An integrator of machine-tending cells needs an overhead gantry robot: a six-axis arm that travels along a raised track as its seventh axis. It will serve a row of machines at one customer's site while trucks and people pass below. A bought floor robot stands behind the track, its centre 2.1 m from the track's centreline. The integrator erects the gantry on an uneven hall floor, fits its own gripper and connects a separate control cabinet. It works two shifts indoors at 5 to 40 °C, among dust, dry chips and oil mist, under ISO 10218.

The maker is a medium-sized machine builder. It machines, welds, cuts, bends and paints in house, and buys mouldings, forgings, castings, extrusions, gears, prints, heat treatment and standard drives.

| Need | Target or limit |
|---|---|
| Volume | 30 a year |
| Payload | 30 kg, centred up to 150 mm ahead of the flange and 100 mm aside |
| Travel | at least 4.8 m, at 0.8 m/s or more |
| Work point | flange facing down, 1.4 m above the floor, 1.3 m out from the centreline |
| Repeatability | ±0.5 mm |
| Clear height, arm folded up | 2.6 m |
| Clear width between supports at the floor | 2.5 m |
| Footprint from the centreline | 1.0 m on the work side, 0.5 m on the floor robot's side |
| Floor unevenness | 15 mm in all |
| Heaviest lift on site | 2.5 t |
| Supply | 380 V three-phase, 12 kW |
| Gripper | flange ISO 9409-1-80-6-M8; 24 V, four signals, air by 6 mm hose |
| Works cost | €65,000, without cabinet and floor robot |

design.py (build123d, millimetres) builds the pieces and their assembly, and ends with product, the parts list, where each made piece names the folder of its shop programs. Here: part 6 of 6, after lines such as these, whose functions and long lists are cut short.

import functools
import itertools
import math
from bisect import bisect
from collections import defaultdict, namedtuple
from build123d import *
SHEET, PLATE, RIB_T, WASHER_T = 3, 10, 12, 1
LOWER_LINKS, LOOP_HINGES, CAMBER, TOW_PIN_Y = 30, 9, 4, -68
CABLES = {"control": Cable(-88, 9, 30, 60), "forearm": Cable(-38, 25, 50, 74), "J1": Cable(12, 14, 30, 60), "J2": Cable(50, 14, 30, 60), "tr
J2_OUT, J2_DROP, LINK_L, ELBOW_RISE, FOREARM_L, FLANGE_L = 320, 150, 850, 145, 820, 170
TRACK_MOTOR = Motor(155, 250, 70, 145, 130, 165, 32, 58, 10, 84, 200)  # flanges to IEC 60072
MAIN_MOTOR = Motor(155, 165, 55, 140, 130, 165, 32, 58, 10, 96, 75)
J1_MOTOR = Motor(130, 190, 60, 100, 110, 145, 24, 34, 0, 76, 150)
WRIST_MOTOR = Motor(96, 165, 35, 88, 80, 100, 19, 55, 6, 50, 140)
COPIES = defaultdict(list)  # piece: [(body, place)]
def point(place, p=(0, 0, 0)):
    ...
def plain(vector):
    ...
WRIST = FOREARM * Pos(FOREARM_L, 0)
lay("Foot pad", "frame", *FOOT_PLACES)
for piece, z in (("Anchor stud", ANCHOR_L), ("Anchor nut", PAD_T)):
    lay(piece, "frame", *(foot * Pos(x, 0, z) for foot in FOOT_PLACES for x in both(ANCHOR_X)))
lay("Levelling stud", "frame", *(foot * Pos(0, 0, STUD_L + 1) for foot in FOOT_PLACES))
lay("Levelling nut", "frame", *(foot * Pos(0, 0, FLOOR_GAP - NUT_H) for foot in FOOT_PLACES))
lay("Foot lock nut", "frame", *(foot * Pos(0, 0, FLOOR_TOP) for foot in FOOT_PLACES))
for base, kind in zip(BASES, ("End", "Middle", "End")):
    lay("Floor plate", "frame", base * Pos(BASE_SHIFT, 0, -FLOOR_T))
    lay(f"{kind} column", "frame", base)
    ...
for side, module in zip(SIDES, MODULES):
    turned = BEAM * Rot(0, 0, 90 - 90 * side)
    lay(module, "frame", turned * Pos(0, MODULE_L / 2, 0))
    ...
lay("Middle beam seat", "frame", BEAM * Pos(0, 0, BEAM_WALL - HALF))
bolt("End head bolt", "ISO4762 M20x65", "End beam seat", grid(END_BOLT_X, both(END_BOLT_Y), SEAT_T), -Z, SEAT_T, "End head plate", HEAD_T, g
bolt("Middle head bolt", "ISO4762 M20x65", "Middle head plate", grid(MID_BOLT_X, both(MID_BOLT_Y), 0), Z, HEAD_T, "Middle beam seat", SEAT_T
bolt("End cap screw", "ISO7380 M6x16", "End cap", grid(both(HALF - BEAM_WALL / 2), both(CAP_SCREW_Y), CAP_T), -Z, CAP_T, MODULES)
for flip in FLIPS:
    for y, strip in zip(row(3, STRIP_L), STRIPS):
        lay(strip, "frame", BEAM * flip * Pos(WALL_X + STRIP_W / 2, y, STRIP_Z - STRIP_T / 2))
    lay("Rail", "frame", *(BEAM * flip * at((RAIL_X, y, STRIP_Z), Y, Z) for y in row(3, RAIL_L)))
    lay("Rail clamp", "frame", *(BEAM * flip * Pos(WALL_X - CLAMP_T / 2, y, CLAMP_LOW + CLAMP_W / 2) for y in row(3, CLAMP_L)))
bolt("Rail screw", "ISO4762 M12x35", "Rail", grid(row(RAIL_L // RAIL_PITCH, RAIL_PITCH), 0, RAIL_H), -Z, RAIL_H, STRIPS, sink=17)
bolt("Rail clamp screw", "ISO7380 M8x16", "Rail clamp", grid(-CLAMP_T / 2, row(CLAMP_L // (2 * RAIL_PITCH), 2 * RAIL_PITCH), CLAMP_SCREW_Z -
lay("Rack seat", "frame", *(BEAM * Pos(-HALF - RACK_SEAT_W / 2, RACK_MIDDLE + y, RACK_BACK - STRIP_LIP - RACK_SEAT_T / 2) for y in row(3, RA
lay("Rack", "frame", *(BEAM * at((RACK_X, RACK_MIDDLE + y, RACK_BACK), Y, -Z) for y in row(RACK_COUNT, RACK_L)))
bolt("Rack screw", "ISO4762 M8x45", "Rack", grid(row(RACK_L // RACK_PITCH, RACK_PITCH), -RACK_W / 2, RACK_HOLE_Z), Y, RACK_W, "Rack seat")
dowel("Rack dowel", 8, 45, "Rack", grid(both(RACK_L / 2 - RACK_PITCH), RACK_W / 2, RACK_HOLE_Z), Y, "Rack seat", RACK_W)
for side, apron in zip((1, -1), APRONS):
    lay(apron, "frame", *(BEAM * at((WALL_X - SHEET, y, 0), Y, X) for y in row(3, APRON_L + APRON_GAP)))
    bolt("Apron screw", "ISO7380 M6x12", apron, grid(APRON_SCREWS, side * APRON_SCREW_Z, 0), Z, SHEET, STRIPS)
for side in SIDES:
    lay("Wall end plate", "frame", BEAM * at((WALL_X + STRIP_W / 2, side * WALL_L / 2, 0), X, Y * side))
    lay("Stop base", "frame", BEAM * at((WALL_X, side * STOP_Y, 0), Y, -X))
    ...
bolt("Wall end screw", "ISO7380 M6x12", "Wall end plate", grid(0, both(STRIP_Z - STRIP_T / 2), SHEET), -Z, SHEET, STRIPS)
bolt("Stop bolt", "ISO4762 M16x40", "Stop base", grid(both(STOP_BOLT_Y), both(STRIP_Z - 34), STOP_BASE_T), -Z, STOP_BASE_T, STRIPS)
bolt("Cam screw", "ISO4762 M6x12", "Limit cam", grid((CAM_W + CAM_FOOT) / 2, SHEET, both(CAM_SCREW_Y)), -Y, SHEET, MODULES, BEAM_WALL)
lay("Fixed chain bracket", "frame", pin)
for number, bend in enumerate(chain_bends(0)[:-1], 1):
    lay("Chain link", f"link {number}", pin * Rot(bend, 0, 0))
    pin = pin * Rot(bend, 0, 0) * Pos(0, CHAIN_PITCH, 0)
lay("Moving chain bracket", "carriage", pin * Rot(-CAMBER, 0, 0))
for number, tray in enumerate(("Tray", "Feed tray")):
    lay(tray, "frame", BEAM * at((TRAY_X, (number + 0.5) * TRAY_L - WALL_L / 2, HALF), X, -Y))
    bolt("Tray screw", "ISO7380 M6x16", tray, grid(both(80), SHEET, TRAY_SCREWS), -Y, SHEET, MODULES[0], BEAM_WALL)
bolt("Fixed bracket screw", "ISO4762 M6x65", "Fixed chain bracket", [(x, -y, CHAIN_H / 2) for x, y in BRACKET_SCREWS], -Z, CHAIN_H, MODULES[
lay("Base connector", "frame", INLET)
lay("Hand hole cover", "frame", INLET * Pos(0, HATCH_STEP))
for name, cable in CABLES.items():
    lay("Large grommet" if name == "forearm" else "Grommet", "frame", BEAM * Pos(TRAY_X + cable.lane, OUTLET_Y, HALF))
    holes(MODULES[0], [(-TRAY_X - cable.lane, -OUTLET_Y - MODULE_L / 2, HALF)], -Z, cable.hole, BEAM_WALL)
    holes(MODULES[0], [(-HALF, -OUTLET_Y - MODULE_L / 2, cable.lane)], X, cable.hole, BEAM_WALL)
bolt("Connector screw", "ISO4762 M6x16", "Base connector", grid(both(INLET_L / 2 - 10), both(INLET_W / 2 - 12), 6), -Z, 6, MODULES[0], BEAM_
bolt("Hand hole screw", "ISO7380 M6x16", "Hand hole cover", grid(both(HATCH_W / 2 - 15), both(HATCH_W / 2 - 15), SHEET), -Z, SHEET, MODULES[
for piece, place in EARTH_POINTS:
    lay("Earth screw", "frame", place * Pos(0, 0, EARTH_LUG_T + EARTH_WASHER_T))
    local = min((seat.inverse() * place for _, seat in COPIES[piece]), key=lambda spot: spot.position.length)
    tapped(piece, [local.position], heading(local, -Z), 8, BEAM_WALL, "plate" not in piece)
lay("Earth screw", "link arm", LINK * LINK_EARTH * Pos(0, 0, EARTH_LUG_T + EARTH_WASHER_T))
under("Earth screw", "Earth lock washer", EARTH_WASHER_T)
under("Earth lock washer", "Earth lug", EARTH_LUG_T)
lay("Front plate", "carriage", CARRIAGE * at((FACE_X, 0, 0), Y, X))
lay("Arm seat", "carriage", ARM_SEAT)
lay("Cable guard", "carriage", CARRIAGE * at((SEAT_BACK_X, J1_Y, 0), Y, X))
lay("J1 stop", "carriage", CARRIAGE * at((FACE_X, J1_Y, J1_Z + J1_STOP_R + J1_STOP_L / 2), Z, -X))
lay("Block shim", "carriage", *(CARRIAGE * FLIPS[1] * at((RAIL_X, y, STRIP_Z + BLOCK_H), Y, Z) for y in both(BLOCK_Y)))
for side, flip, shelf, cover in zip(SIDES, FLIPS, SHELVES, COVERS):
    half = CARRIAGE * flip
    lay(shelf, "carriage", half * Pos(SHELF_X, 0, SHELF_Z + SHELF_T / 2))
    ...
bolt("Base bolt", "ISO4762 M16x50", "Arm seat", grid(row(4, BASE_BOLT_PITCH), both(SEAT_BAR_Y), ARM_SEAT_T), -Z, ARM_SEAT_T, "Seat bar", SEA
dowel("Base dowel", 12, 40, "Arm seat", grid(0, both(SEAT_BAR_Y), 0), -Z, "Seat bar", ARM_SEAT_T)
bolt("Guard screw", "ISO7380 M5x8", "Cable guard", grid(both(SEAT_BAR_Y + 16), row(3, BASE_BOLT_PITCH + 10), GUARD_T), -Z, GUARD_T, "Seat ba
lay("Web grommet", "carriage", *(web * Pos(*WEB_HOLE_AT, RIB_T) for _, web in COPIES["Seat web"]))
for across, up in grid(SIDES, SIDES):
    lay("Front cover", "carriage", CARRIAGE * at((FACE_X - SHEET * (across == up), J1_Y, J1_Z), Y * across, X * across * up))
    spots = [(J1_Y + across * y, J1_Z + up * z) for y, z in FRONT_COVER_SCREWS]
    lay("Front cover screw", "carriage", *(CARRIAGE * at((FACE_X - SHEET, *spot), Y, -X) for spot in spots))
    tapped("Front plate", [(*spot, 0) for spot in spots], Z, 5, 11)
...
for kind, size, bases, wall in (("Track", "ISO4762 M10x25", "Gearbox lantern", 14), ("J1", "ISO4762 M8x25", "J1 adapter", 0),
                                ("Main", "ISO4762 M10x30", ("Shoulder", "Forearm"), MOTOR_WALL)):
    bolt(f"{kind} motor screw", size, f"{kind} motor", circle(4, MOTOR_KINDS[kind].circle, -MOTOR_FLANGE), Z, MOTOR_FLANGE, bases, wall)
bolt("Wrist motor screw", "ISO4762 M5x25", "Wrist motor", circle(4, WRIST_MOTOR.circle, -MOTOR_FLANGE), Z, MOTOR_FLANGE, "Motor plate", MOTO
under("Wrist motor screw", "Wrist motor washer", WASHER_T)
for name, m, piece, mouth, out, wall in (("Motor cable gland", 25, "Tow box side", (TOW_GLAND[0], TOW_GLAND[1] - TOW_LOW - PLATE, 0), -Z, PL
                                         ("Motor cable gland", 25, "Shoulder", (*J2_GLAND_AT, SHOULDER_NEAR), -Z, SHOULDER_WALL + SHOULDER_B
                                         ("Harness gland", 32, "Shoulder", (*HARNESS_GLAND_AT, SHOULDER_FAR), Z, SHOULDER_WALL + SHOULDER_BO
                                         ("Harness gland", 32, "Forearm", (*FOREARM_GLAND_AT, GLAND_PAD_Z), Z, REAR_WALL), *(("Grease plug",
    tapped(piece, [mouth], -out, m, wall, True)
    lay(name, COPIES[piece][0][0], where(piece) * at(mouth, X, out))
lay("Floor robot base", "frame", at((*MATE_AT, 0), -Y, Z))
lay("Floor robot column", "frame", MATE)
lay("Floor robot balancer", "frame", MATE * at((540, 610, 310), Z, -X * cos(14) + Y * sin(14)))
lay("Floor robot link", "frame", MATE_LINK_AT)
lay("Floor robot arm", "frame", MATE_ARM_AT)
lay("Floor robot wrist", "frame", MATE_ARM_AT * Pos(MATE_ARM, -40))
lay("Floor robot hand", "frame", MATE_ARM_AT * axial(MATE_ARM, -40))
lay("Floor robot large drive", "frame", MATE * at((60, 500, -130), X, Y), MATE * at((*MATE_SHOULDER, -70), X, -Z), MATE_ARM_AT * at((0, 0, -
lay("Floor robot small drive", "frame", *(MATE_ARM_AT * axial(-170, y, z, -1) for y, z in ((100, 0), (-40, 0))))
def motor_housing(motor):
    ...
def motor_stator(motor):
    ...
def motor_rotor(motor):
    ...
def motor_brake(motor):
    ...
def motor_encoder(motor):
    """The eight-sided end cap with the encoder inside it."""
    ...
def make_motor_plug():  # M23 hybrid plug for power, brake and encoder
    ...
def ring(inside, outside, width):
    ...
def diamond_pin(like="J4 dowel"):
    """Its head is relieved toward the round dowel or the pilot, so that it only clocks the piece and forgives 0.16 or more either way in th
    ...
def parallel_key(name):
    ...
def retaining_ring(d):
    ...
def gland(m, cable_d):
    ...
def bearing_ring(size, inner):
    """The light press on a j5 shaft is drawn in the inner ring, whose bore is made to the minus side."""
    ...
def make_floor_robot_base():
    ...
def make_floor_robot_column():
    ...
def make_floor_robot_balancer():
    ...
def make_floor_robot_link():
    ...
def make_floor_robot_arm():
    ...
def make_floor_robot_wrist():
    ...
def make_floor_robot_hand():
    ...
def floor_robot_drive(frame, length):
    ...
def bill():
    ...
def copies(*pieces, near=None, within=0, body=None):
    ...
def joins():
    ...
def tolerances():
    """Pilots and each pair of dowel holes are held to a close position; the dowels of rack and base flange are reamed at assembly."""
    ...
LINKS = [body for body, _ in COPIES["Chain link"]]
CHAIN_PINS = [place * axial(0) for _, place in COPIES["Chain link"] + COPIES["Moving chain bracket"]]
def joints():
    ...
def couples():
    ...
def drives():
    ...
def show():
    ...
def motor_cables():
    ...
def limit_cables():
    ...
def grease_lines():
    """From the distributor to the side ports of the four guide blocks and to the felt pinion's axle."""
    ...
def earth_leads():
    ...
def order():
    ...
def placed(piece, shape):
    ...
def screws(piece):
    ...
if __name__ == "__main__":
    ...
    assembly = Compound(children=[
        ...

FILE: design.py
        *placed("Tube key", parallel_key("Tube key")),  # Tube key
        *placed("Circlip 12", retaining_ring(12)),  # Circlip 12
        *placed("Circlip 20", retaining_ring(20)),  # Circlip 20
        *placed("Circlip 42", retaining_ring(42)),  # Circlip 42
        *placed("Bearing 6004 inner ring", bearing_ring("6004", True)),  # Bearing 6004 inner ring
        *placed("Bearing 6004 outer ring", bearing_ring("6004", False)),  # Bearing 6004 outer ring
        *placed("Bearing 6812 inner ring", bearing_ring("6812", True)),  # Bearing 6812 inner ring
        *placed("Bearing 6812 outer ring", bearing_ring("6812", False)),  # Bearing 6812 outer ring
        *placed("Track motor", motor_housing(TRACK_MOTOR)),  # Track motor
        *placed("Track stator", motor_stator(TRACK_MOTOR)),  # Track stator
        *placed("Track brake", motor_brake(TRACK_MOTOR)),  # Track brake
        *placed("Track encoder", motor_encoder(TRACK_MOTOR)),  # Track encoder
        *placed("Track rotor", motor_rotor(TRACK_MOTOR)),  # Track rotor
        *placed("Motor plug", make_motor_plug()),  # Motor plug
        *placed("J1 motor", motor_housing(J1_MOTOR)),  # J1 motor
        *placed("J1 stator", motor_stator(J1_MOTOR)),  # J1 stator
        *placed("J1 brake", motor_brake(J1_MOTOR)),  # J1 brake
        *placed("J1 encoder", motor_encoder(J1_MOTOR)),  # J1 encoder
        *placed("J1 rotor", motor_rotor(J1_MOTOR)),  # J1 rotor
        *placed("Main motor", motor_housing(MAIN_MOTOR)),  # Main motor
        *placed("Main stator", motor_stator(MAIN_MOTOR)),  # Main stator
        *placed("Main brake", motor_brake(MAIN_MOTOR)),  # Main brake
        *placed("Main encoder", motor_encoder(MAIN_MOTOR)),  # Main encoder
        *placed("Main rotor", motor_rotor(MAIN_MOTOR)),  # Main rotor
        *placed("Wrist motor", motor_housing(WRIST_MOTOR)),  # Wrist motor
        *placed("Wrist stator", motor_stator(WRIST_MOTOR)),  # Wrist stator
        *placed("Wrist brake", motor_brake(WRIST_MOTOR)),  # Wrist brake
        *placed("Wrist encoder", motor_encoder(WRIST_MOTOR)),  # Wrist encoder
        *placed("Wrist rotor", motor_rotor(WRIST_MOTOR)),  # Wrist rotor
        *placed("Motor cable gland", gland(25, CABLES["track"].d + 0.4)),  # Motor cable gland
        *placed("Harness gland", gland(32, CABLES["forearm"].d + 0.4)),  # Harness gland
        *placed("Floor robot base", make_floor_robot_base()),  # Floor robot base
        *placed("Floor robot column", make_floor_robot_column()),  # Floor robot column
        *placed("Floor robot balancer", make_floor_robot_balancer()),  # Floor robot balancer
        *placed("Floor robot link", make_floor_robot_link()),  # Floor robot link
        *placed("Floor robot arm", make_floor_robot_arm()),  # Floor robot arm
        *placed("Floor robot wrist", make_floor_robot_wrist()),  # Floor robot wrist
        *placed("Floor robot hand", make_floor_robot_hand()),  # Floor robot hand
        *placed("Floor robot large drive", floor_robot_drive(200, 270)),  # Floor robot large drive
        *placed("Floor robot small drive", floor_robot_drive(130, 260)),  # Floor robot small drive
        *screws("Connector screw"),  # Connector screw
        *screws("Hand hole screw"),  # Hand hole screw
        *screws("End head bolt"),  # End head bolt
        *screws("Middle head bolt"),  # Middle head bolt
        *screws("Earth screw"),  # Earth screw
        *screws("End cap screw"),  # End cap screw
        *screws("Rail screw"),  # Rail screw
        *screws("Rail clamp screw"),  # Rail clamp screw
        *screws("Rack screw"),  # Rack screw
        *screws("Rack dowel"),  # Rack dowel
        *screws("Apron screw"),  # Apron screw
        *screws("Stop cover screw"),  # Stop cover screw
        *screws("Wall end screw"),  # Wall end screw
        *screws("Stop bolt"),  # Stop bolt
        *screws("Cam screw"),  # Cam screw
        *screws("Tray screw"),  # Tray screw
        *screws("Fixed bracket screw"),  # Fixed bracket screw
        *screws("Block screw"),  # Block screw
        *screws("Base bolt"),  # Base bolt
        *screws("Base dowel"),  # Base dowel
        *screws("Guard screw"),  # Guard screw
        *screws("Front cover screw"),  # Front cover screw
        *screws("Distributor screw"),  # Distributor screw
        *screws("Arm connector screw"),  # Arm connector screw
        *screws("Cover screw"),  # Cover screw
        *screws("End plate screw"),  # End plate screw
        *screws("Post screw"),  # Post screw
        *screws("Pinion screw, thread lock"),  # Pinion screw, thread lock
        *screws("Gearbox bolt"),  # Gearbox bolt
        *screws("Adjuster screw"),  # Adjuster screw
        *screws("Draw screw"),  # Draw screw
        *screws("Tow box screw"),  # Tow box screw
        *screws("Tow lid screw"),  # Tow lid screw
        *screws("Moving bracket screw"),  # Moving bracket screw
        *screws("Board screw"),  # Board screw
        *screws("Coupling screw"),  # Coupling screw
        *screws("J1 case screw"),  # J1 case screw
        *screws("J2 case screw"),  # J2 case screw
        *screws("J3 case screw"),  # J3 case screw
        *screws("J1 output screw"),  # J1 output screw
        *screws("J2 output screw"),  # J2 output screw
        *screws("J3 output screw"),  # J3 output screw
        *screws("Shoulder bolt"),  # Shoulder bolt
        *screws("Shoulder dowel"),  # Shoulder dowel
        *placed("Shoulder diamond pin", diamond_pin("Shoulder dowel")),  # Shoulder diamond pin
        *screws("Hood screw"),  # Hood screw
        *screws("J2 stop screw"),  # J2 stop screw
        *screws("J2 stop dowel"),  # J2 stop dowel
        *screws("J1 stop pin"),  # J1 stop pin
        *screws("J3 stop pin"),  # J3 stop pin
        *screws("Link cap screw"),  # Link cap screw
        *screws("Belt case screw"),  # Belt case screw
        *screws("Belt case dowel"),  # Belt case dowel
        *placed("Belt case diamond pin", diamond_pin()),  # Belt case diamond pin
        *screws("Motor plate screw"),  # Motor plate screw
        *screws("Motor plate dowel"),  # Motor plate dowel
        *screws("Inspection lid screw"),  # Inspection lid screw
        *screws("Junction box screw"),  # Junction box screw
        *screws("J4 pulley screw"),  # J4 pulley screw
        *screws("J5 pulley screw"),  # J5 pulley screw
        *screws("J6 pulley screw"),  # J6 pulley screw
        *screws("Motor pulley screw"),  # Motor pulley screw
        *screws("Gear screw"),  # Gear screw
        *screws("Hollow gear screw"),  # Hollow gear screw
        *screws("Wrist pulley screw"),  # Wrist pulley screw
        *screws("J4 hub screw"),  # J4 hub screw
        *screws("J4 collar screw"),  # J4 collar screw
        *screws("J6 collar screw"),  # J6 collar screw
        *screws("J4 dowel"),  # J4 dowel
        *placed("J4 diamond pin", diamond_pin()),  # J4 diamond pin
        *screws("J5 housing screw"),  # J5 housing screw
        *screws("J4 output screw"),  # J4 output screw
        *screws("J5 output screw"),  # J5 output screw
        *screws("J6 output screw"),  # J6 output screw
        *screws("Wrist bolt"),  # Wrist bolt
        *placed("Wrist diamond pin", diamond_pin()),  # Wrist diamond pin
        *screws("Cartridge screw"),  # Cartridge screw
        *screws("J6 housing screw"),  # J6 housing screw
        *screws("Tensioner screw"),  # Tensioner screw
        *screws("Belt cover screw"),  # Belt cover screw
        *screws("Track motor screw"),  # Track motor screw
        *screws("J1 motor screw"),  # J1 motor screw
        *screws("Main motor screw"),  # Main motor screw
        *placed("Wrist motor washer", ring(5.3, 10, WASHER_T)),  # Wrist motor washer
        *screws("Wrist motor screw"),  # Wrist motor screw
    ])

    bodies = defaultdict(list, frame=[])

    for piece in list(COPIES):
        for name, (body, _) in zip(copies(piece), COPIES[piece]):
            bodies[body].append(name)

    product = {
        "name": "Overhead seventh-axis gantry robot with a side-mounted six-axis arm",
        "yearly": 30,
        "pieces": bill(),
        "bodies": bodies,
        "joins": joins(),
        "tolerances": tolerances(),
        "joints": joints(),
        "loops": [{"between": LINKS[LOWER_LINKS - 1:LOWER_LINKS + 1], "at": plain(point(CHAIN_PINS[LOWER_LINKS])), "axis": [1, 0, 0]}],
        "couples": couples(),
        "drives": drives(),
        "tools": [{"on": "Tool flange-1", "at": plain(point(WRIST, (FLANGE_L, 0, 0))), "payload_kg": 30}],
        # The cabinet stands apart and is left out; every cable starts at the base connector on the beam. The chain's cables end at the arm connector in the tow box, so that either side is changed alone.
        # Rails: 380 V three-phase behind the cabinet's main switch and 32 A breaker, rectified to a 540 V link for seven servo amplifiers; 24 V, 10 A for the brakes (6 A), the tool (2 A) and the limit board (0.2 A).
        # Track, J1, J2: one hybrid cable each (4 x 2.5 power with earth, brake pair, encoder pair) from a 30 A amplifier with brake output and encoder input.
        # J3 (30 A amplifier, 4 x 2.5) and J4, J5, J6 (10 A amplifiers, 4 x 1): the forearm harness, with a brake pair and a screened encoder pair for each, to the motor junction box, then one hybrid lead each.
        # Tool: 24 V, four signals from the cabinet's I/O and a 6 mm air hose in the same harness, to the socket and the coupling on the junction box.
        # Earth: the frame from the base connector and by its straps; carriage, shoulder and forearm by the earth cores of their motors' cables; the link arm by a core that leaves the harness inside it.
        # Limit switches: inductive, with two self-testing outputs each; a lead each to the limit board, which fuses them and passes all four signals through the control cable to the cabinet's safety module.
        # Over a cam that module allows creep speed only, and motion back off the cam at any time. A higher speed there, a difference between a switch's two signals, the cabinet's stop button,
        # an arm that leaves its safety-rated zones, or a gate opened below the working arm takes the torque off all seven amplifiers and lets the brakes fall.
        "cables": [*motor_cables(), *limit_cables(), *grease_lines(), *earth_leads()],
        "order": order(),
        "show": show(),
        "stands": False,
        "mounted": copies("Foot pad", "Anchor stud", "Floor robot base"),
        "spec": {"grams": 6_750_000, "volts": 380, "watts": 12000},
    }
